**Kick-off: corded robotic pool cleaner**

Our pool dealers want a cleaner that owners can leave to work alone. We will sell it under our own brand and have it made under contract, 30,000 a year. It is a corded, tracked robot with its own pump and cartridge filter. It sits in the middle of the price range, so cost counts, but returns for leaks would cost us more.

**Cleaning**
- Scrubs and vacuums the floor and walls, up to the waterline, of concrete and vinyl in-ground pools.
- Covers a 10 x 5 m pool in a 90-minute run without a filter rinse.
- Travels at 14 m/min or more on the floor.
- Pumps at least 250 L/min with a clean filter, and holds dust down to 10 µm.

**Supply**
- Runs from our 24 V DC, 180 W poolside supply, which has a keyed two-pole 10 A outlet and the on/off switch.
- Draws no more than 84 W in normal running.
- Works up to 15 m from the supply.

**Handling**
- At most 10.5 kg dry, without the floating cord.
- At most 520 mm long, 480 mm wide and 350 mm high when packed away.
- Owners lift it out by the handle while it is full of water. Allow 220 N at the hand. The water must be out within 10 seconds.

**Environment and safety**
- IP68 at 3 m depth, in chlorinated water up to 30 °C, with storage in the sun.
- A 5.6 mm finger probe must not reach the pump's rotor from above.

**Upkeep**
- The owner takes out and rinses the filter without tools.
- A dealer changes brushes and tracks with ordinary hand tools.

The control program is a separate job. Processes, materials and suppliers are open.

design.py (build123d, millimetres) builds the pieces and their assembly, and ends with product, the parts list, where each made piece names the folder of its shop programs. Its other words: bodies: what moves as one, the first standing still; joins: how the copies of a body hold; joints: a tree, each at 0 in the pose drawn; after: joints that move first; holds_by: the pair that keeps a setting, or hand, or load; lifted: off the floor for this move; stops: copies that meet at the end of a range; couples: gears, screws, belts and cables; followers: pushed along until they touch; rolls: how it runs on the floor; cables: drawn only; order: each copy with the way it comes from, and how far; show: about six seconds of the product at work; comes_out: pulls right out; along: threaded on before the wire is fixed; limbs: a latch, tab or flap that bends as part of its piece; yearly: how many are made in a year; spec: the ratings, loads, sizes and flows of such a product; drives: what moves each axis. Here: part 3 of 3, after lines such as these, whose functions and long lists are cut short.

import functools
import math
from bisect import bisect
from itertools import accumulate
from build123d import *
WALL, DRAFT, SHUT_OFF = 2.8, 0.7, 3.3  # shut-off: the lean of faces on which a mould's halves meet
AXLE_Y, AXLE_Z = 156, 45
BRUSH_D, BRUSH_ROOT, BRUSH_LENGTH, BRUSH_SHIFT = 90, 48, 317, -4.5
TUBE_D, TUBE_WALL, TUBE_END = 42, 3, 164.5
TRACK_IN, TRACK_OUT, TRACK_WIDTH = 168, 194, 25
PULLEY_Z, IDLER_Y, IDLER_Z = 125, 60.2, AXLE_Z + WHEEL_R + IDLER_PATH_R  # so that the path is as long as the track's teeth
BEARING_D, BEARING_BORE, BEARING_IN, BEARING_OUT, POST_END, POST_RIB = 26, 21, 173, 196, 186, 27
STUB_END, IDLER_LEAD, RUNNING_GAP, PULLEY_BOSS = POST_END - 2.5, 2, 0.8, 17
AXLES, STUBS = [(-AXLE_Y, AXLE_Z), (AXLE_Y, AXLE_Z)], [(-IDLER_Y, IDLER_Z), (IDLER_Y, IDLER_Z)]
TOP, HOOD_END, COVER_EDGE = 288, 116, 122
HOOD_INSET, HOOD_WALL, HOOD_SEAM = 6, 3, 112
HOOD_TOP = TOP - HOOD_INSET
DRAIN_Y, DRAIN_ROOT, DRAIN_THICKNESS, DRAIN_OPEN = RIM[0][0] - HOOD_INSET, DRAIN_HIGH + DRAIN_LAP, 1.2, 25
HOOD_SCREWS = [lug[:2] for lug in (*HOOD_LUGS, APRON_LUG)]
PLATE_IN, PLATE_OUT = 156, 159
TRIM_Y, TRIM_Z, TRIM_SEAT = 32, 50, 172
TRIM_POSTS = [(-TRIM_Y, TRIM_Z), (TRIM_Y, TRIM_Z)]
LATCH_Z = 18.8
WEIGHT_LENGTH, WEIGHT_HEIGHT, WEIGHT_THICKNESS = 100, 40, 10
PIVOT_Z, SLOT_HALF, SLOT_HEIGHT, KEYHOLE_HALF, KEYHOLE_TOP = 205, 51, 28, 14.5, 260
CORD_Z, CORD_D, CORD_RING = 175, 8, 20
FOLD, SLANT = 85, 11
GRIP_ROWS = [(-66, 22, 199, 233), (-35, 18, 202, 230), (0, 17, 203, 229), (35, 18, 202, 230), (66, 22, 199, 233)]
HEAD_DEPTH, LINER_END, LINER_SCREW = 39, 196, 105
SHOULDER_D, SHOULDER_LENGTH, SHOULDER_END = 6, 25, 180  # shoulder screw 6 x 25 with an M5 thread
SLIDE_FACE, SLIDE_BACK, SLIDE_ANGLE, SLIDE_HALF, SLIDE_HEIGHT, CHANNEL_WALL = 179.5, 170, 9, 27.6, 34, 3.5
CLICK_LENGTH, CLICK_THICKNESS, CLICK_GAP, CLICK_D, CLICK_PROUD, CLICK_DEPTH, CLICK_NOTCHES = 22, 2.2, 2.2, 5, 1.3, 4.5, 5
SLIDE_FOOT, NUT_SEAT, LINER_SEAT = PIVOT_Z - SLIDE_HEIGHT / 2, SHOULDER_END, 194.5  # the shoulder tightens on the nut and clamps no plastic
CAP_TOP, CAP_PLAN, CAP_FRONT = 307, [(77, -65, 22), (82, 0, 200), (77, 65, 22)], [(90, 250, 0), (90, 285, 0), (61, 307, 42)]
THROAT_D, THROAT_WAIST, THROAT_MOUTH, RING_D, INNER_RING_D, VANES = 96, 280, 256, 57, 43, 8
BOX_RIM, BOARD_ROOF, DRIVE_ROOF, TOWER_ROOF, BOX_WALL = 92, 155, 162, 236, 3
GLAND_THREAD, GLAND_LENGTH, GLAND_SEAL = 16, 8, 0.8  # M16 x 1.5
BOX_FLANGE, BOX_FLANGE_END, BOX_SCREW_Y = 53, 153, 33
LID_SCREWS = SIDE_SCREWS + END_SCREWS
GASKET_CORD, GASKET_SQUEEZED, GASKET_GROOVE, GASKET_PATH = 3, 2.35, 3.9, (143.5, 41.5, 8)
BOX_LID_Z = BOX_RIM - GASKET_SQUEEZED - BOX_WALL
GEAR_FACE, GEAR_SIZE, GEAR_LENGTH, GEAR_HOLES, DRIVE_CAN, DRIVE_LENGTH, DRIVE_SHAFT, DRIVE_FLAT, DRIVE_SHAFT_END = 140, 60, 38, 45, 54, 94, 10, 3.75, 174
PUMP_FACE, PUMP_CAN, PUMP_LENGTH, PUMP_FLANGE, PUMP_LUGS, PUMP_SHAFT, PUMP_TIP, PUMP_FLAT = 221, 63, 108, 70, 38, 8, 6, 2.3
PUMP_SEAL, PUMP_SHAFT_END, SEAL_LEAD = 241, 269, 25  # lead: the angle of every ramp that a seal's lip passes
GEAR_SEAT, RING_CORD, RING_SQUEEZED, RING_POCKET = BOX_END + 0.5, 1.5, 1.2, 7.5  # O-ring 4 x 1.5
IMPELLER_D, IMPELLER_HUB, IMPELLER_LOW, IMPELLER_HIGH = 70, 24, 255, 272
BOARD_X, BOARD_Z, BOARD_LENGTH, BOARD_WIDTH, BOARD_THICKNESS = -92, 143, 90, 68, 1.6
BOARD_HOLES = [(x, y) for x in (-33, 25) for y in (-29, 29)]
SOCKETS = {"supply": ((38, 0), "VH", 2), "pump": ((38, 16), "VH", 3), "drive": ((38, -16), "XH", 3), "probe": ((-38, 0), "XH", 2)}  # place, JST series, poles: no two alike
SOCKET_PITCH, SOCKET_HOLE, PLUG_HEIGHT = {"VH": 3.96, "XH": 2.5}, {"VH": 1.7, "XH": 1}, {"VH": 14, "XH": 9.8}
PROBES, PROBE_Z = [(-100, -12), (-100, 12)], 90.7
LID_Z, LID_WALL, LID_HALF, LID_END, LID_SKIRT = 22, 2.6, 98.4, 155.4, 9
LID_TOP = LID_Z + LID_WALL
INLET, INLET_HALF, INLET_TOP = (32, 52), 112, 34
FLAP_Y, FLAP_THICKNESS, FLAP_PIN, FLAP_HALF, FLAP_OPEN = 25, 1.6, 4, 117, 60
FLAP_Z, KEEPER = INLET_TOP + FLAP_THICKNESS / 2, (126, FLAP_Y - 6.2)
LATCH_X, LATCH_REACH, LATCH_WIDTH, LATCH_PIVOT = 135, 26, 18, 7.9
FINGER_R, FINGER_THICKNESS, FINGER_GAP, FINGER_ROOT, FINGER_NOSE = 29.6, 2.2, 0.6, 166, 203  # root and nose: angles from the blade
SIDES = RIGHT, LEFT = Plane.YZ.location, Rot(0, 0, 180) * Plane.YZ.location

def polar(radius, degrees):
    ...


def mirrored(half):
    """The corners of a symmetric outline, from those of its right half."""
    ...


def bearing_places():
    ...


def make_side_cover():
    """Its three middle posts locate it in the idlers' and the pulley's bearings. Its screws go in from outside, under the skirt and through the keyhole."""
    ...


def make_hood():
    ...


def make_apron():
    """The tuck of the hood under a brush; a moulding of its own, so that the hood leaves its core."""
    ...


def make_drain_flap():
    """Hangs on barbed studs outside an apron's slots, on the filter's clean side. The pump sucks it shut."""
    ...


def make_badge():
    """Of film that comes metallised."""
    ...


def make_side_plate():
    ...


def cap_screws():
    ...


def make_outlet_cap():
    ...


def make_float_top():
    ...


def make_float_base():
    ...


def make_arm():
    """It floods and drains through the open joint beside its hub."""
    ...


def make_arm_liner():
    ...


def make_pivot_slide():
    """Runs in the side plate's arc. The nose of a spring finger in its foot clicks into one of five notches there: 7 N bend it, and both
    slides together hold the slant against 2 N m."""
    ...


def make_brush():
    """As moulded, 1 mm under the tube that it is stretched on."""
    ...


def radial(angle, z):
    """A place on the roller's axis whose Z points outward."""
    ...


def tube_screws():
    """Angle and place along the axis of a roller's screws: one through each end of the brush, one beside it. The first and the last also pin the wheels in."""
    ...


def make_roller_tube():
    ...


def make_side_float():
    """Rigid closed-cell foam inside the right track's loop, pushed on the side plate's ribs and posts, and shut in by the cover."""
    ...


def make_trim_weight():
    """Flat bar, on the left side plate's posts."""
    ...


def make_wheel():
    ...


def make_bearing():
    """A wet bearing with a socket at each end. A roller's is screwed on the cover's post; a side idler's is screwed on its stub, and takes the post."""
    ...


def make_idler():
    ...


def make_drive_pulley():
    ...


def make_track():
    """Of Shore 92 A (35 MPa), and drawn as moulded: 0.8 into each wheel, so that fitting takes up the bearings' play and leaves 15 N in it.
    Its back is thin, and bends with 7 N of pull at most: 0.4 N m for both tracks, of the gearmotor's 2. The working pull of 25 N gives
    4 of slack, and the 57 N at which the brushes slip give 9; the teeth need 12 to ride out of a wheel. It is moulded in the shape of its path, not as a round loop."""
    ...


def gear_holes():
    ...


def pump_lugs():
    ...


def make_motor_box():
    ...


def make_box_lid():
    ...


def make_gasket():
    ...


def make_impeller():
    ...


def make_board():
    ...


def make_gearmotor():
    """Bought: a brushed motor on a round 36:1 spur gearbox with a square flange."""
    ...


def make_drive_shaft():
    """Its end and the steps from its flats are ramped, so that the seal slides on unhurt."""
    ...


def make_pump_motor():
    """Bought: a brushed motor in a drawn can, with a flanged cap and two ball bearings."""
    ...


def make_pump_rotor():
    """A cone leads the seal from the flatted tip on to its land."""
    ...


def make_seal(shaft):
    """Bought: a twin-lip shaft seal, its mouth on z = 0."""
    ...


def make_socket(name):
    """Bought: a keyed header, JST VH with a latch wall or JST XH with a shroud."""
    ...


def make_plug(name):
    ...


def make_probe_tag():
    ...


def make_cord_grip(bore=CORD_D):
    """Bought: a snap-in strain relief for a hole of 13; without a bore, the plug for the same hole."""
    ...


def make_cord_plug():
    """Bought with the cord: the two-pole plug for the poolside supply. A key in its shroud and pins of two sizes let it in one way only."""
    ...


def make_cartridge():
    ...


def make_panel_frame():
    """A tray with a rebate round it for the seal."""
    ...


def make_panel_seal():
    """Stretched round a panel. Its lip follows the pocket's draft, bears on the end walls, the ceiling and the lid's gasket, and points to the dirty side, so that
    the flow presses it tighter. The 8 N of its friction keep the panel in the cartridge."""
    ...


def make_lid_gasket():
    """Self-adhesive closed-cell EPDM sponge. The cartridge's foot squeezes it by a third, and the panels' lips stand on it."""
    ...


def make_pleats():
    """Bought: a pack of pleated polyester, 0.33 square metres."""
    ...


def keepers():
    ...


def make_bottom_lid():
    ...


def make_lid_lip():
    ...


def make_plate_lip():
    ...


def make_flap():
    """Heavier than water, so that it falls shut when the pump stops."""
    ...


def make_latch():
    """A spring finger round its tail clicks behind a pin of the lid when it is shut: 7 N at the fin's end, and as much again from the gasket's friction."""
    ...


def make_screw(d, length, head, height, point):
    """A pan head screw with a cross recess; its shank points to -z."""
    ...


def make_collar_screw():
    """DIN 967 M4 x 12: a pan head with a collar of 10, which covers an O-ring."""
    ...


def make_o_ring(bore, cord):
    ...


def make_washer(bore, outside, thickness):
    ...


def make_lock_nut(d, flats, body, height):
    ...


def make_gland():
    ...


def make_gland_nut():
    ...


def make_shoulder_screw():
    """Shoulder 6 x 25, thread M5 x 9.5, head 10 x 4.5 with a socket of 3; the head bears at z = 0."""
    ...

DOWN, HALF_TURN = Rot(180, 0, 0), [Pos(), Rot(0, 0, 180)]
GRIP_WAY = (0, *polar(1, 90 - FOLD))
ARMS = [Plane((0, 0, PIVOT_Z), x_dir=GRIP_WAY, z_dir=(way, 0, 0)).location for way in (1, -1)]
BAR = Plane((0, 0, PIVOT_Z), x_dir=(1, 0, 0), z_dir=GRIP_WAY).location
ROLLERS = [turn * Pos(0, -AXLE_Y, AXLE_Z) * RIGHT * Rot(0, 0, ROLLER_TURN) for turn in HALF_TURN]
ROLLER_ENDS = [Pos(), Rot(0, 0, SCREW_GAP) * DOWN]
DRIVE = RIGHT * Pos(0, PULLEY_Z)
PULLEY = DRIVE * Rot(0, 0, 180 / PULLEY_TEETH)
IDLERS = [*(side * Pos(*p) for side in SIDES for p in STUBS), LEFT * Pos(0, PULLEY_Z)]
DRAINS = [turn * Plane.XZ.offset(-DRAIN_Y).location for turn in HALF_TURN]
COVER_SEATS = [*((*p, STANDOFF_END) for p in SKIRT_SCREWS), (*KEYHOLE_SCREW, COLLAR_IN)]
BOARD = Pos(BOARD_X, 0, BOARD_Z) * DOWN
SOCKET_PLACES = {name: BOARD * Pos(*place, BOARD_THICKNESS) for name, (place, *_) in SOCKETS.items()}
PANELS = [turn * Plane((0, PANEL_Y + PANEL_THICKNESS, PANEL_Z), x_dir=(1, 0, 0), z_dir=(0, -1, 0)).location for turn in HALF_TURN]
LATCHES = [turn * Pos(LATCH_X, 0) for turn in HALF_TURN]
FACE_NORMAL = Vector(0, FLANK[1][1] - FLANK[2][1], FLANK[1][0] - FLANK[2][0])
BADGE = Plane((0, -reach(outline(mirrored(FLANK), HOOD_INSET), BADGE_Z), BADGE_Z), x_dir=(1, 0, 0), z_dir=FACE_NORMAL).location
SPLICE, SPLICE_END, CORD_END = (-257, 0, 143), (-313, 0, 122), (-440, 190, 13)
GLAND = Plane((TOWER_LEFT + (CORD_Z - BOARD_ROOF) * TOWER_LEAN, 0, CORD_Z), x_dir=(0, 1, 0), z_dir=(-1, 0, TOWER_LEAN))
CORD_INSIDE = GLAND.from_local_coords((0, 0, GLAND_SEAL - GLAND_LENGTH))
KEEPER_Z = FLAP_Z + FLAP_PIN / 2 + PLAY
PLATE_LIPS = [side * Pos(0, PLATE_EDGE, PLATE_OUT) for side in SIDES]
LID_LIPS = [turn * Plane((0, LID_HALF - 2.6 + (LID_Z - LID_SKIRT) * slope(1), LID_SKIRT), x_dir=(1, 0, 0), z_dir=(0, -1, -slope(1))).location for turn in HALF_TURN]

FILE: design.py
if __name__ == "__main__":
    apron, side_plate, side_cover, arm, liner = make_apron(), make_side_plate(), make_side_cover(), make_arm(), make_arm_liner()
    pivot_screw, slide, brush, tube, wheel, track = make_shoulder_screw(), make_pivot_slide(), make_brush(), make_roller_tube(), make_wheel(), make_track()
    bearing, idler, panel_frame, pleats, flap, latch = make_bearing(), make_idler(), make_panel_frame(), make_pleats(), make_flap(), make_latch()
    drain_flap, panel_seal, nut, o_ring = make_drain_flap(), make_panel_seal(), make_lock_nut(5, 8, 4.7, 6.2), make_o_ring(4, RING_CORD)
    tapping = {(d, length): make_screw(d, length, 1.9 * d, 0.83 * d, 0.8 * d) for d, lengths in {2.9: (6.5, 9.5, 16), 3.5: (13, 16), 4.2: (13, 16, 22)}.items() for length in lengths}
    m3x8, m4x10, m4x12 = make_screw(3, 8, 5.6, 2.4, 0.36), make_screw(4, 10, 8, 3.1, 0.48), make_collar_screw()
    wide_washer, wave_washer, tag = make_washer(4.3, 16, 1), make_washer(8.4, 16, 0.5), make_probe_tag()
    lid_lip, plate_lip = make_lid_lip(), make_plate_lip()
    assembly = Compound(children=[
        make_hood(),  # Hood-1
        *[turn * apron for turn in HALF_TURN],  # Apron
        *[place * drain_flap for place in DRAINS],  # Drain flap
        *[side * side_plate for side in SIDES],  # Side plate
        *[place * plate_lip for place in PLATE_LIPS],  # Plate lip
        *[side * side_cover for side in SIDES],  # Side cover
        make_outlet_cap(),  # Outlet cap-1
        BADGE * make_badge(),  # Badge-1
        *[side * Pos(*p, HOOD_END + HOOD_WALL) * tapping[4.2, 13] for side in SIDES for p in mirrored(HOOD_SCREWS)],  # Hood screw
        *[side * Pos(y, PULLEY_Z, PLATE_OUT) * tapping[4.2, 13] for side in SIDES for y in (-BOX_SCREW_Y, BOX_SCREW_Y)],  # Box screw
        *[side * Pos(*p) * Pos(0, 0, WALL) * tapping[4.2, 13] for side in SIDES for p in COVER_SEATS],  # Cover screw
        *[Pos(*p, HOOD_TOP + 2.5) * tapping[4.2, 13] for p in cap_screws()],  # Cap screw
        BAR * make_float_top(),  # Float top-1
        BAR * make_float_base(),  # Float base-1
        *[place * arm for place in ARMS],  # Arm
        *[place * liner for place in ARMS],  # Arm liner
        *[place * Pos(LINER_SCREW, 0, LINER_SEAT - 7) * DOWN * tapping[2.9, 16] for place in ARMS],  # Liner screw
        *[side * slide for side in SIDES],  # Pivot slide
        *[side * Pos(0, PIVOT_Z, SHOULDER_END + SHOULDER_LENGTH) * pivot_screw for side in SIDES],  # Pivot screw
        *[side * Pos(0, PIVOT_Z, NUT_SEAT) * DOWN * nut for side in SIDES],  # Pivot nut
        *[place * tube for place in ROLLERS],  # Roller tube
        *[place * Pos(0, 0, BRUSH_SHIFT) * brush for place in ROLLERS],  # Brush
        *[place * end * wheel for place in ROLLERS for end in ROLLER_ENDS],  # Wheel
        *[place * radial(*p) * Pos(0, 0, TUBE_D / 2) * tapping[2.9, 9.5] for place in ROLLERS for p in tube_screws()],  # Roller screw
        RIGHT * make_side_float(),  # Side float-1
        LEFT * Pos(0, TRIM_Z, TRIM_SEAT) * make_trim_weight(),  # Trim weight-1
        *[LEFT * Pos(*p, TRIM_SEAT + WEIGHT_THICKNESS) * tapping[4.2, 22] for p in TRIM_POSTS],  # Weight screw
        *[side * Pos(0, 0, TRACK_IN + TRACK_WIDTH / 2) * track for side in SIDES],  # Track
        *[side * Pos(*p) * bearing for side in SIDES for p in bearing_places()],  # Bearing
        *[side * Pos(*p, STUB_END) * DOWN * tapping[4.2, 16] for side in SIDES for p in AXLES],  # Bearing screw
        *[place * idler for place in IDLERS],  # Idler
        *[place * Pos(0, 0, POST_END) * tapping[4.2, 16] for place in IDLERS[:-1]],  # Idler screw
        PULLEY * make_drive_pulley(),  # Drive pulley-1
        DRIVE * Pos(0, 0, DRIVE_SHAFT_END + 2) * m4x10,  # Pulley screw-1
        make_motor_box(),  # Motor box-1
        make_box_lid(),  # Box lid-1
        Pos(0, 0, BOX_RIM - GASKET_SQUEEZED / 2) * make_gasket(),  # Gasket-1
        *[Pos(*p, BOX_LID_Z) * DOWN * tapping[3.5, 16] for p in LID_SCREWS],  # Lid screw
        DRIVE * make_gearmotor(),  # Gearmotor-1
        PULLEY * make_drive_shaft(),  # Drive shaft-1
        DRIVE * Pos(0, 0, PLATE_OUT) * make_seal(DRIVE_SHAFT),  # Drive seal-1
        *[DRIVE * Pos(*p, GEAR_SEAT - RING_SQUEEZED / 2) * o_ring for p in gear_holes()],  # Screw seal
        *[DRIVE * Pos(*p, GEAR_SEAT) * m4x12 for p in gear_holes()],  # Gearmotor screw
        make_pump_motor(),  # Pump motor-1
        make_pump_rotor(),  # Pump rotor-1
        Pos(0, 0, PUMP_SEAL) * make_seal(PUMP_SHAFT),  # Pump seal-1
        *[Pos(*p, PUMP_FACE - 3) * DOWN * tapping[3.5, 13] for p in pump_lugs()],  # Pump screw
        make_impeller(),  # Impeller-1
        Pos(0, 0, IMPELLER_HIGH) * m3x8,  # Impeller screw-1
        BOARD * make_board(),  # Control board-1
        *[BOARD * Pos(*p, BOARD_THICKNESS) * tapping[2.9, 9.5] for p in BOARD_HOLES],  # Board screw
        SOCKET_PLACES["supply"] * make_socket("supply"),  # Supply socket-1
        SOCKET_PLACES["pump"] * make_socket("pump"),  # Pump socket-1
        SOCKET_PLACES["drive"] * make_socket("drive"),  # Drive socket-1
        SOCKET_PLACES["probe"] * make_socket("probe"),  # Probe socket-1
        SOCKET_PLACES["supply"] * make_plug("supply"),  # Supply plug-1
        SOCKET_PLACES["pump"] * make_plug("pump"),  # Pump plug-1
        SOCKET_PLACES["drive"] * make_plug("drive"),  # Drive plug-1
        SOCKET_PLACES["probe"] * make_plug("probe"),  # Probe plug-1
        *[Pos(*p, PROBE_Z) * Rot(0, 0, 180) * tag for p in PROBES],  # Probe tag
        *[Pos(*p, PROBE_Z + 0.5) * tapping[2.9, 6.5] for p in PROBES],  # Probe screw
        GLAND.location * Pos(0, 0, GLAND_SEAL) * make_gland(),  # Cord gland-1
        GLAND.location * Pos(0, 0, GLAND_SEAL / 2 - 0.5) * make_washer(GLAND_THREAD, 20, 1),  # Gland seal-1
        GLAND.location * Pos(0, 0, -BOX_WALL) * DOWN * make_gland_nut(),  # Gland nut-1
        LEFT * Pos(0, CORD_Z) * make_cord_grip(),  # Cord grip-1
        RIGHT * Pos(0, CORD_Z) * make_cord_grip(0),  # Blanking plug-1
        Pos(CORD_END) * Rot(-90, 0, 0) * make_cord_plug(),  # Cord plug-1
        make_cartridge(),  # Cartridge-1
        *[place * panel_frame for place in PANELS],  # Panel frame
        *[place * pleats for place in PANELS],  # Filter pleats
        *[place * panel_seal for place in PANELS],  # Panel seal
        make_bottom_lid(),  # Bottom lid-1
        Pos(0, 0, LID_TOP) * make_lid_gasket(),  # Lid gasket-1
        *[place * lid_lip for place in LID_LIPS],  # Lid lip
        *[turn * Pos(0, FLAP_Y, FLAP_Z) * flap for turn in HALF_TURN],  # Flap
        *[Pos(*p, KEEPER_Z) * wide_washer for p in keepers()],  # Keeper washer
        *[Pos(*p, KEEPER_Z + 1) * tapping[4.2, 13] for p in keepers()],  # Keeper screw
        *[place * latch for place in LATCHES],  # Latch
        *[place * Pos(0, 0, LATCH_Z - 0.6) * wave_washer for place in LATCHES],  # Wave washer
        *[place * Pos(0, 0, LATCH_Z - 1.7) * wide_washer for place in LATCHES],  # Latch washer
        *[place * Pos(0, 0, LATCH_Z - 1.7) * DOWN * tapping[4.2, 13] for place in LATCHES],  # Latch screw
    ])


# ---------------------------------------------------------------- Product
WHITE, BLUE, BLACK, GREY, IVORY = "#e3dfe9 plastic", "#134fa8 plastic", "#19191b plastic", "#8b9096 plastic", "#eeece4 plastic"
X, Y, Z, NX, NY, NZ = [1, 0, 0], [0, 1, 0], [0, 0, 1], [-1, 0, 0], [0, -1, 0], [0, 0, -1]
OUTWARD = [X, NX]


def copies(name, last, first=1):
    return [f"{name}-{k}" for k in range(first, last + 1)]


def of_side(name, count, side):
    """The copies on the right (0) or on the left (1), of so many a side."""
    return copies(name, count * (side + 1), count * side + 1)


def put(names, way=None, travel=30, **how):
    return {"put": [names] if isinstance(names, str) else names, **({"from": list(way), "travel": travel} if way else {}), **how}


def hinge(name, on, at, axis, **more):
    return {"name": name, "type": "hinge", "on": on, "moves": name, "at": list(at), "axis": axis, **more}


def limb(name, copy, place, box, root, angle):
    root = root.located(place)
    return {"name": name, "of": copy, "box": box, "at": list(root.position), "axis": list(root.direction), "range": [0, angle]}


def tapped(d, pitch, places, z0, z1):
    return [{"male": False, "d": d, "pitch": pitch, "from": [*p, z0], "to": [*p, z1]} for p in places]


def stainless(size):
    return {"bought": size, "material": "stainless steel 316"}


def cable(d, finish, *points):
    return {"d": d, "finish": finish, "through": [["frame", list(at), list(way)] for at, way in points]}


def pair(socket, route, plus=-1):
    """The two wires of a plug, from its outer poles; route gives each one's further points from its offset to the side. The red one is on the first pole, or with plus 1 on the last."""
    _, series, poles = SOCKETS[socket]
    (x, y, z), half = (SOCKET_PLACES[socket] * Pos(0, 0, PLUG_HEIGHT[series])).position, (poles - 1) * SOCKET_PITCH[series] / 2
    return [cable(1.8, colour, ((x, y + way * half, z), NZ), *route(2 * way)) for way, colour in ((plus, "red plastic"), (-plus, "black plastic"))]


def roller_steps(k):
    ends, ways = [X, NX][::1 - 2 * k], [(ROLLERS[k] * radial(*screw)).z_axis.direction for screw in tube_screws()]
    return {"group": f"roller {k + 1}", "steps": [
        put(f"Roller tube-{k + 1}"), put(f"Brush-{k + 1}", X, 340), *(put(w, way, 35) for w, way in zip(of_side("Wheel", 2, k), ends)),
        *(put(s, way, 40) for s, way in zip(of_side("Roller screw", 3, k), ways))]}


def idler_steps(n, bearing, out):
    return [{"group": f"idler {n}", "steps": [put(f"Idler-{n}"), put(bearing, out)]}, put(f"@idler {n}", out, 40)]


def side_steps(k):
    """The drive train, slide and cover of one side. The track goes on slack and in view; the two idlers then stretch it, and it holds the rollers in their cradles."""
    out, inward, n = OUTWARD[k], OUTWARD[1 - k], k + 1
    middle, *on_stubs, front, rear = of_side("Bearing", 5, k)
    pulley = idler_steps(5, middle, out) if k else [put("Drive pulley-1", out), put("Pulley screw-1", out), put(middle, out)]
    trim = [put("Trim weight-1", out), put(copies("Weight screw", 2), out)] if k else [put("Side float-1", out, 45)]
    return [{"group": f"slide {n}", "steps": [put(f"Pivot slide-{n}"), put(f"Pivot nut-{n}", inward)]}, put(f"@slide {n}", out),
            *pulley, put(f"Track-{n}", out, 40), *(step for j, bearing in enumerate(on_stubs) for step in idler_steps(2 * k + j + 1, bearing, out)), put(of_side("Idler screw", 2, k), out, 40), *trim,
            {"group": f"cover {n}", "steps": [put(f"Side cover-{n}"), put([front, rear], inward, 90), put(of_side("Bearing screw", 2, k), inward, 90)]},
            put(f"@cover {n}", out, 110), put(of_side("Cover screw", 3, k), out, 50)]


GEARMOTOR, PUMP = "DC geared motor 24 V 26 W, spur gears 36:1, 80 rpm, 2 N m, stainless shaft", "DC pump motor 24 V 60 W, 2800 rpm, 0.15 N m, anticlockwise seen on its stainless shaft"

DETENTS, CLICKS = ["right detent", "left detent"], ["right slant detent", "left slant detent"]
HEADERS, PLUGS = ([f"{name.title()} {kind}-1" for name in SOCKETS] for kind in ("socket", "plug"))
IDLER_NAMES = ["right front idler", "right rear idler", "left rear idler", "left front idler", "return idler"]
product = {
    "name": "TigerShark QC robotic pool cleaner",
    "yearly": 30000,
    "pieces": {
        **{name: {"folder": name.lower().replace(" ", "_"), "material": material, "finish": finish} for name, material, finish in [
            ("Hood", "ASA", BLACK), ("Apron", "ASA", BLACK), ("Side plate", "ASA", BLUE), ("Side cover", "ASA", WHITE), ("Outlet cap", "ASA", BLACK), ("Badge", "PET", "chrome"),
            ("Float top", "ASA", BLUE), ("Float base", "ASA", BLUE), ("Arm", "ASA", BLUE), ("Arm liner", "ASA", BLUE), ("Pivot slide", "acetal (POM)", IVORY),
            ("Roller tube", "PVC", BLACK), ("Brush", "rubber EPDM", "#37373a rubber"), ("Wheel", "acetal (POM)", IVORY), ("Track", "TPU", "#bdb8a4 plastic"),
            ("Bearing", "HDPE", GREY), ("Idler", "acetal (POM)", IVORY), ("Drive pulley", "acetal (POM)", IVORY),
            ("Motor box", "PP-GF30", BLACK), ("Box lid", "PP-GF30", BLACK), ("Gasket", "rubber NBR", "black rubber"), ("Impeller", "PP-GF30", "#e6dcb4 plastic"), ("Control board", "FR4", "green"),
            ("Cartridge", "ABS", GREY), ("Panel frame", "ABS", IVORY), ("Bottom lid", "ABS", BLACK), ("Flap", "acetal (POM)", IVORY), ("Latch", "acetal (POM)", BLUE),
            ("Panel seal", "rubber EPDM", "black rubber"), ("Lid gasket", "foam", "black"), ("Drain flap", "rubber EPDM", "black rubber"),
            ("Lid lip", "TPU", BLACK), ("Plate lip", "TPU", BLACK),
            ("Side float", "foam", "black"), ("Trim weight", "stainless steel 316", "stainless steel")]},
        "Gearmotor": {"bought": GEARMOTOR, "finish": "zinc steel", "grams": 1150, "threads": tapped(4, 0.7, gear_holes(), GEAR_FACE, GEAR_FACE - 9)},
        "Drive shaft": {"bought": GEARMOTOR, "material": "stainless steel 316", "grams": 40, "threads": tapped(4, 0.7, [(0, 0)], DRIVE_SHAFT_END, DRIVE_SHAFT_END - 11)},
        "Pump motor": {"bought": PUMP, "finish": "blackened steel", "grams": 900, "threads": []},
        "Pump rotor": {"bought": PUMP, "material": "stainless steel 316", "grams": 520, "threads": tapped(3, 0.5, [(0, 0)], PUMP_SHAFT_END, PUMP_SHAFT_END - 9)},
        "Drive seal": {"bought": "twin-lip shaft seal 10 x 19 x 7, stainless spring", "material": "rubber NBR", "finish": "black rubber", "grams": 3},
        "Pump seal": {"bought": "twin-lip shaft seal 8 x 19 x 7, stainless spring", "material": "rubber NBR", "finish": "black rubber", "grams": 3},
        "Filter pleats": {"bought": "pleated polyester filter media, 5 micron, 290 x 160 x 15", "material": "fabric", "finish": "white", "grams": 90},
        **{f"{name.title()} {kind}": {"bought": f"keyed {words}", "material": "PA6", "finish": IVORY, "grams": grams} for name, kind, words, grams in [
            ("supply", "socket", "header JST B2P-VH, 10 A", 0.6), ("pump", "socket", "header JST B3P-VH, 10 A", 0.9), ("drive", "socket", "header JST B3B-XH-A, 3 A", 0.3), ("probe", "socket", "header JST B2B-XH-A, 3 A", 0.2),
            ("supply", "plug", "plug JST VHR-2N, 10 A", 0.8), ("pump", "plug", "plug JST VHR-3N, 10 A", 1.1), ("drive", "plug", "plug JST XHP-3, 3 A", 0.3), ("probe", "plug", "plug JST XHP-2, 3 A", 0.2)]},
        "Probe tag": {"bought": "ring terminal for M3, tinned", "material": "brass C260", "finish": "tin", "grams": 0.15},
        "Cord gland": {"bought": "GLAND M16", "finish": BLACK},
        "Gland seal": {"bought": "gland sealing washer M16, 16 x 20 x 1", "material": "rubber NBR", "finish": "black rubber", "grams": 0.14},
        "Gland nut": {"bought": "cable gland lock nut M16 x 1.5", "material": "PA6", "finish": BLACK, "grams": 1.3, "threads": tapped(GLAND_THREAD, 1.5, [(0, 0)], 0, 5)},
        "Cord grip": {"bought": "snap-in strain relief grommet for 8 mm cord, hole 13", "material": "PA6", "finish": BLACK, "grams": 1.5},
        "Blanking plug": {"bought": "snap-in blanking plug, hole 13", "material": "PA6", "finish": BLACK, "grams": 1.5},
        "Cord plug": {"bought": "keyed two-pole cord plug 24 V 10 A, on 16.7 m of floating cord 2 x 1.5 mm2", "material": "PVC", "finish": BLACK, "grams": 25},
        "Screw seal": {"bought": f"ORING 4x{RING_CORD}", "material": "rubber EPDM"},
        "Wave washer": {"bought": "light wave spring 8.4 x 16 x 0.15, free height 1.5, 20 N at 0.5", "material": "stainless steel 316", "grams": 0.3},
        "Pivot nut": stainless("ISO7040 M5"),
        "Pivot screw": {**stainless("hex socket shoulder screw 6 x 25, M5"), "grams": 9.5, "threads": [{"male": True, "d": 5, "pitch": 0.8, "from": [0, 0, -SHOULDER_LENGTH], "to": [0, 0, -SHOULDER_LENGTH - 9.5]}]},
        **{name: {**stainless("wide washer 4.3 x 16 x 1"), "grams": 1.5} for name in ("Keeper washer", "Latch washer")},
        # The pulley, impeller and gearmotor screws come with a locking patch, which their names leave out
        "Gearmotor screw": {**stainless("pan head screw with collar DIN 967 M4x12"), "grams": 2.3, "threads": [{"male": True, "d": 4, "pitch": 0.7, "from": [0, 0, 0], "to": [0, 0, -12]}]},
        **{f"{name} screw": stainless(size) for size, names in {
            "TAPPING 4.2x13": ["Hood", "Box", "Cover", "Cap", "Keeper", "Latch"], "TAPPING 4.2x16": ["Bearing", "Idler"], "TAPPING 4.2x22": ["Weight"], "TAPPING 3.5x16": ["Lid"], "TAPPING 3.5x13": ["Pump"],
            "TAPPING 2.9x16": ["Liner"], "TAPPING 2.9x9.5": ["Board", "Roller"], "TAPPING 2.9x6.5": ["Probe"],
            "ISO7045 M4x10": ["Pulley"], "ISO7045 M3x8": ["Impeller"]}.items() for name in names},
    },
    "bodies": {
        "frame": ["Hood-1"],
        "drive": ["Drive shaft-1", "Drive pulley-1", "Pulley screw-1"],
        "impeller": ["Pump rotor-1", "Impeller-1", "Impeller screw-1"],
        **{name: [f"Roller tube-{k + 1}", f"Brush-{k + 1}", *of_side("Wheel", 2, k), *of_side("Roller screw", 3, k)] for k, name in enumerate(("front roller", "rear roller"))},
        **{name: [copy] for name, copy in zip(IDLER_NAMES, copies("Idler", 5))},
        "slant": [c for name in ("Pivot slide", "Pivot screw", "Pivot nut") for c in copies(name, 2)],
        "handle": ["Float top-1", "Float base-1", *copies("Arm", 2), *copies("Arm liner", 2), *copies("Liner screw", 2)],
        "lid": ["Bottom lid-1", "Lid gasket-1", *copies("Lid lip", 2), *(c for name, n in (("Keeper washer", 4), ("Keeper screw", 4), ("Wave washer", 2), ("Latch washer", 2), ("Latch screw", 2)) for c in copies(name, n))],
        "cartridge": ["Cartridge-1", *copies("Panel frame", 2), *copies("Filter pleats", 2), *copies("Panel seal", 2)],
        "rear flap": ["Flap-1"], "front flap": ["Flap-2"], "right latch": ["Latch-1"], "left latch": ["Latch-2"],
    },
    "joins": [
        ["Badge-1", "Hood-1", "glue"], ["Float top-1", "Float base-1", "weld"],
        *([a, half, "weld"] for a in copies("Arm", 2) for half in ("Float top-1", "Float base-1")),
        ["Drive seal-1", "Motor box-1", "press"], ["Pump seal-1", "Motor box-1", "press"],
        *([s, "Control board-1", "solder"] for s in HEADERS), *([p, s, "press"] for p, s in zip(PLUGS, HEADERS)),
        ["Cord grip-1", "Side plate-2", "snap"], ["Blanking plug-1", "Side plate-1", "snap"],
        *([p, f, "glue"] for p, f in zip(copies("Filter pleats", 2), copies("Panel frame", 2))),
        *([s, f, "press"] for s, f in zip(copies("Panel seal", 2), copies("Panel frame", 2))), ["Lid gasket-1", "Bottom lid-1", "glue"],
        *([lip, "Bottom lid-1", "glue"] for lip in copies("Lid lip", 2)), *([lip, s, "glue"] for lip, s in zip(copies("Plate lip", 2), copies("Side plate", 2))),
        *([d, a, "snap"] for d, a in zip(copies("Drain flap", 2), copies("Apron", 2))),
    ],
    "joints": [
        hinge("drive", "frame", (DRIVE * Pos(0, 0, GEAR_FACE)).position, X),
        hinge("impeller", "frame", (0, 0, PUMP_FACE), Z),
        hinge("front roller", "frame", (0, -AXLE_Y, AXLE_Z), X),
        hinge("rear roller", "frame", (0, AXLE_Y, AXLE_Z), X),
        *(hinge(name, "frame", (place * Pos(0, 0, POST_END)).position, X) for name, place in zip(IDLER_NAMES, IDLERS)),
        hinge("slant", "frame", (0, 0, PIVOT_Z), Z, range=[-SLANT, SLANT], holds_by=["Pivot slide-1", "Side plate-1"]),
        hinge("handle", "slant", (0, 0, PIVOT_Z), X, range=[0, 2 * FOLD], holds_by="hand"),
        {"name": "lid", "type": "slide", "on": "frame", "moves": "lid", "at": [0, 0, LID_Z], "axis": NZ, "range": [0, 60], "comes_out": True, "lifted": True, "after": {"right latch": 90, "left latch": 90}, "holds_by": ["Latch-1", "Side plate-1"]},
        {"name": "cartridge", "type": "slide", "on": "frame", "moves": "cartridge", "at": [0, 0, LID_TOP], "axis": NZ, "range": [0, 190], "comes_out": True, "lifted": True, "after": {"right latch": 90, "left latch": 90, "lid": 60}, "holds_by": ["Cartridge-1", "Lid gasket-1"]},
        hinge("rear flap", "lid", (0, FLAP_Y, FLAP_Z), X, range=[0, FLAP_OPEN], holds_by="load"),
        hinge("front flap", "lid", (0, -FLAP_Y, FLAP_Z), NX, range=[0, FLAP_OPEN], holds_by="load"),
        *(hinge(name, "lid", (x, 0, LATCH_Z), Z, range=[0, 90], holds_by=[f"Wave washer-{k}", f"Latch-{k}"]) for k, name, x in ((1, "right latch", LATCH_X), (2, "left latch", -LATCH_X))),
    ],
    "limbs": [
        *(limb(name, f"Drain flap-{k + 1}", DRAINS[k], [[-HOOD_END, 0, -3], [HOOD_END, DRAIN_ROOT, 0]], Axis((0, DRAIN_ROOT, -DRAIN_THICKNESS / 2), X), DRAIN_OPEN) for k, name in enumerate(("rear drain", "front drain"))),
        *(limb(name, f"Latch-{k + 1}", LATCHES[k], [[-35, -16, 0], [-24.8, 5, LID_Z + 1]], Axis((*polar(FINGER_R - FINGER_THICKNESS / 2, FINGER_ROOT + 3), LATCH_Z), Z), 5) for k, name in enumerate(DETENTS)),
        *(limb(name, f"Pivot slide-{k + 1}", SIDES[k], [[2 - CLICK_LENGTH, SLIDE_FOOT - 2, SLIDE_BACK - 3], [CLICK_D / 2 + 1.2, SLIDE_FOOT + CLICK_THICKNESS + 1, SLIDE_FACE + 1]],
               Axis((2 - CLICK_LENGTH, SLIDE_FOOT + CLICK_THICKNESS / 2, SLIDE_FACE - CLICK_DEPTH), Z), 4.5) for k, name in enumerate(CLICKS)),
    ],
    "followers": [{"joint": name, "between": [name, other], "toward": -1} for name, other in zip(DETENTS + CLICKS, ["Bottom lid-1"] * 2 + copies("Side plate", 2))],
    "stops": [
        *({"joint": "handle", "at": at, "between": ["Arm-1", "Pivot slide-1"]} for at in (0, 2 * FOLD)),
        *({"joint": "slant", "at": at, "between": ["Pivot slide-1", "Side plate-1"]} for at in (-SLANT, SLANT)),
        *({"joint": joint, "at": at, "between": [copy, "Bottom lid-1"]} for joint, copy, end in (("rear flap", "Flap-1", FLAP_OPEN), ("front flap", "Flap-2", FLAP_OPEN), ("right latch", "Latch-1", 90), ("left latch", "Latch-2", 90)) for at in (0, end)),
    ],
    "couples": [
        {"follows": "front roller", "drive": "drive", "between": ["Wheel-1", "Drive pulley-1"], "belt": "Track-1"},
        {"follows": "rear roller", "drive": "drive", "between": ["Wheel-4", "Drive pulley-1"], "belt": "Track-1"},
        *({"follows": IDLER_NAMES[k], "drive": "drive", "between": [f"Idler-{k + 1}", "Drive pulley-1"], "belt": "Track-1", "crossed": True} for k in (0, 1)),
        *({"follows": IDLER_NAMES[k], "drive": "front roller", "between": [f"Idler-{k + 1}", "Wheel-2"], "belt": "Track-2", "crossed": True} for k in (2, 3)),
        {"follows": "return idler", "drive": "rear roller", "between": ["Idler-5", "Wheel-3"], "belt": "Track-2"},
    ],
    "rolls": {"along": NY, "wheels": [["front roller", "Brush-1"], ["rear roller", "Brush-2"]], "driven_by": "front roller"},
    # 80 rpm through 16 and 22 teeth turns the brushes at 58 rpm: 16.5 m/min.
    # The pump motor's 12 W of loss cross a narrow air gap to the tower's wetted wall (13 W/m2 K on 0.028 m2), so its can runs at about 66 C in water of 28.
    "drives": [
        {"joint": "drive", "by": ["Gearmotor-1", "Drive shaft-1"], "rated": 2, "peak": 4, "speed": 480},
        {"joint": "impeller", "by": ["Pump motor-1", "Pump rotor-1"], "rated": 0.15, "peak": 0.25, "speed": 16800},
    ],
    # Rails: 24 V from the poolside supply (180 W, 7.5 A, shuts down on a short), which has the on/off switch and is left out, through the keyed 10 A plug, the floating cord
    # (0.4 ohm: 1.3 V lost running), the lead, J1 (VH, 2 poles), a 6.3 A time-lag fuse and Q2, which blocks a reversed supply; 5 V 20 mA from U1. Running 3.4 A; with both motors at their limits 6.1 A.
    # Pump motor, 2.3 A, run up softly, held to 4 A at the start and to its rated 2.4 A as the filter clogs: switch Q1, with a shunt, its amplifier U4 and a flyback diode, on J2 (VH, 3 poles).
    # Its red lead is on J2.3 (+24 V) and its black one on J2.1; so it turns anticlockwise seen from above, and the impeller lifts the water.
    # Gearmotor, 1.1 A, held to 2.1 A by R5: bridge U3, with a shunt, on J3 (XH, 3 poles).
    # Leak probes: J4 (XH, 2 poles), to the controller U2. Tilt switch: on the board. No brakes, encoders or fans.
    # U2's program times the cycle, reverses the drive, and stops both motors on a jam, a leak or a start in air; it is not part of this design
    "cables": [
        cable(12, "#bfbfba plastic", (CORD_END, NY), ((-425, 85, 62), (0.3, -0.7, 0.65)), ((-365, 6, 124), (0.95, -0.25, 0.1)), (SPLICE_END, (1, 0, 0.05))),
        cable(13.5, "#404042 rubber", (SPLICE_END, (1, 0, 0.05)), (SPLICE, (0.85, 0, 0.53))),
        cable(CORD_D, "#404042 rubber", (SPLICE, (0.85, 0, 0.53)), ((-222, 0, 169), (0.9, 0, 0.44)), ((-197, 0, CORD_Z), X), ((-150, 0, CORD_Z), X), (GLAND.from_local_coords((0, 0, 25)), -GLAND.z_dir), (CORD_INSIDE, -GLAND.z_dir)),
        *pair("supply", lambda dy: [((-47, dy, 118), X), ((-40, dy, 128), Z), ((-40, dy, 160), Z), (CORD_INSIDE + (0, dy, 0), NX)]),
        *pair("pump", lambda dy: [((-34, dy - 7, 98), (1, 0.4, 0)), ((-21, dy, PUMP_FACE - PUMP_LENGTH - 4), Z)], plus=1),
        *pair("drive", lambda dy: [((-30, dy + 24, 101), X), ((5, dy + 22, 101), (1, -0.3, 0)), ((GEAR_FACE - DRIVE_LENGTH - 4, dy, PULLEY_Z - 18), X)]),
        # The probes' lead is 170 long and lies in a loop under the board, so that the lid can lie beside the open box.
        *pair("probe", lambda dy: [((-118, dy, 113), X), ((-84, 2 * dy, 113), X), ((-72, 7 * dy, 108), (0, dy / 2, -0.3)), ((-84, 14 * dy, 102), NX), ((-118, 14 * dy, 98), NX),
                                   ((-127, 10 * dy, 95), (0, -dy / 2, -0.3)), ((PROBES[0][0] - 10, 6 * dy, PROBE_Z + 0.5), X)]),
    ],
    "order": [
        put("Motor box-1"),
        {"put": ["Gearmotor-1", "Drive shaft-1"], "path": [[-36, 0, 0], [0, 0, -80]]}, put(copies("Screw seal", 4), X), put(copies("Gearmotor screw", 4), X),
        put("Gland seal-1", GLAND.z_dir, 110), put("Cord gland-1", GLAND.z_dir, 110), {"put": ["Gland nut-1"], "path": [list(GLAND.z_dir * -20), [0, 0, -110]]},
        put(["Pump motor-1", "Pump rotor-1"], NZ, 190), put(copies("Pump screw", 4), NZ, 150),
        put("Drive seal-1", X), put("Pump seal-1", Z, 45),  # greased, from outside and in view, over the ramps of shafts that their motors already centre
        {"group": "board", "steps": [put("Control board-1"), put(HEADERS, NZ)]}, put("@board", NZ, 60), put(copies("Board screw", 4), NZ, 70),
        {"group": "box lid", "steps": [put("Box lid-1"), put("Gasket-1", Z), put(copies("Probe tag", 2), Z), put(copies("Probe screw", 2), Z)]},
        put(PLUGS, NZ, 60), put("@box lid", NZ), put(copies("Lid screw", len(LID_SCREWS)), NZ),
        put("Impeller-1", Z), put("Impeller screw-1", Z),
        *({"group": f"apron {k}", "steps": [put(f"Apron-{k}"), put(f"Drain flap-{k}", way)]} for k, way in ((1, Y), (2, NY))),
        put("Side plate-1", X, 70), put(of_side("Box screw", 2, 0), X, 40), put("Hood-1", Z, 190), {"put": ["@apron 1"], "path": [[-6, 0, 0], [0, 60, 0]]}, {"put": ["@apron 2"], "path": [[-6, 0, 0], [0, -60, 0]]}, put(of_side("Hood screw", 6, 0), X, 80),
        put("Side plate-2", NX, 80), put([*of_side("Box screw", 2, 1), *of_side("Hood screw", 6, 1)], NX, 80), put("Cord grip-1", NX), put("Blanking plug-1", X),
        put("Plate lip-1", X), put("Plate lip-2", NX),
        # The cord is spliced once its lead is through the left cover
        roller_steps(0), put("@roller 1", NY, 100), roller_steps(1), put("@roller 2", Y, 100),
        *side_steps(0), *side_steps(1),
        {"group": "handle", "steps": [put("Float base-1"), put("Float top-1", GRIP_WAY, 45),
                                      *(step for k in (0, 1) for step in ({"group": f"arm {k + 1}", "steps": [put(f"Arm-{k + 1}"), put(f"Arm liner-{k + 1}", OUTWARD[1 - k], 50), put(f"Liner screw-{k + 1}", OUTWARD[1 - k])]}, put(f"@arm {k + 1}", OUTWARD[k], 50)))]},
        put("@handle", Z, 140, turn={"at": [0, 0, PIVOT_Z], "axis": X, "angle": FOLD}),  # upright, down through the keyholes
        *(put(f"Pivot screw-{k + 1}", OUTWARD[k], 50) for k in (0, 1)),
        put("Outlet cap-1", Z, 60), put(copies("Cap screw", 4), Z, 45), put("Badge-1", FACE_NORMAL.normalized()),
        *({"group": f"panel {k}", "steps": [put(f"Panel frame-{k}"), put(f"Filter pleats-{k}", way), put(f"Panel seal-{k}", way)]} for k, way in ((1, NY), (2, Y))),
        {"group": "cartridge", "steps": [put("Cartridge-1"), put("@panel 1", NZ, 180), put("@panel 2", NZ, 180)]}, put("@cartridge", NZ, 200),
        {"group": "lid", "steps": [put("Bottom lid-1"), put("Lid gasket-1", Z), put(copies("Lid lip", 2), NZ), put(copies("Flap", 2), Z), put(copies("Keeper washer", 4), Z), put(copies("Keeper screw", 4), Z)]}, put("@lid", NZ, 70),
        *(put(f"Latch-{k}", NZ, turn={"at": [x, 0, LATCH_Z], "axis": Z, "angle": 90}) for k, x in ((1, LATCH_X), (2, -LATCH_X))),
        *(put(copies(name, 2), NZ) for name in ("Wave washer", "Latch washer", "Latch screw")),
        put("Cord plug-1", Y),
    ],
    "show": [
        {"move": {"handle": FOLD}, "seconds": 1},
        {"move": {"slant": SLANT}, "seconds": 0.5},
        {"move": {"impeller": 720, "front flap": FLAP_OPEN, "rear flap": FLAP_OPEN}, "seconds": 0.7},
        {"move": {"drive": 600, "impeller": 2880, "handle": FOLD - 25}, "seconds": 1.8, "steady": True},
        {"move": {"drive": 0, "impeller": 5040, "handle": FOLD + 25}, "seconds": 1.8, "steady": True},
        {"move": {"front flap": 0, "rear flap": 0, "slant": 0, "handle": 0}, "seconds": 1},
    ],
    # The loads are those of the first moment out of the pool, before the drains have emptied it.
    "spec": {"grams": 9500, "volts": 24, "watts": 84, "ip": 68,
             "loads": [{"on": "Float base-1", "newtons": 220, "way": list(GRIP_WAY), "at": list((BAR * Pos(0, 0, GRIP_ROWS[2][2])).position)}, {"on": "Bottom lid-1", "newtons": 150, "way": NZ}],
             "flows": [{"of": "water", "bar": 0.02, "in": [0, sum(INLET) / 2, LID_Z - 5], "out": [0, (RING_D + THROAT_D) / 4, CAP_TOP - 8], "open": {"rear flap": FLAP_OPEN, "front flap": FLAP_OPEN}}]},
}
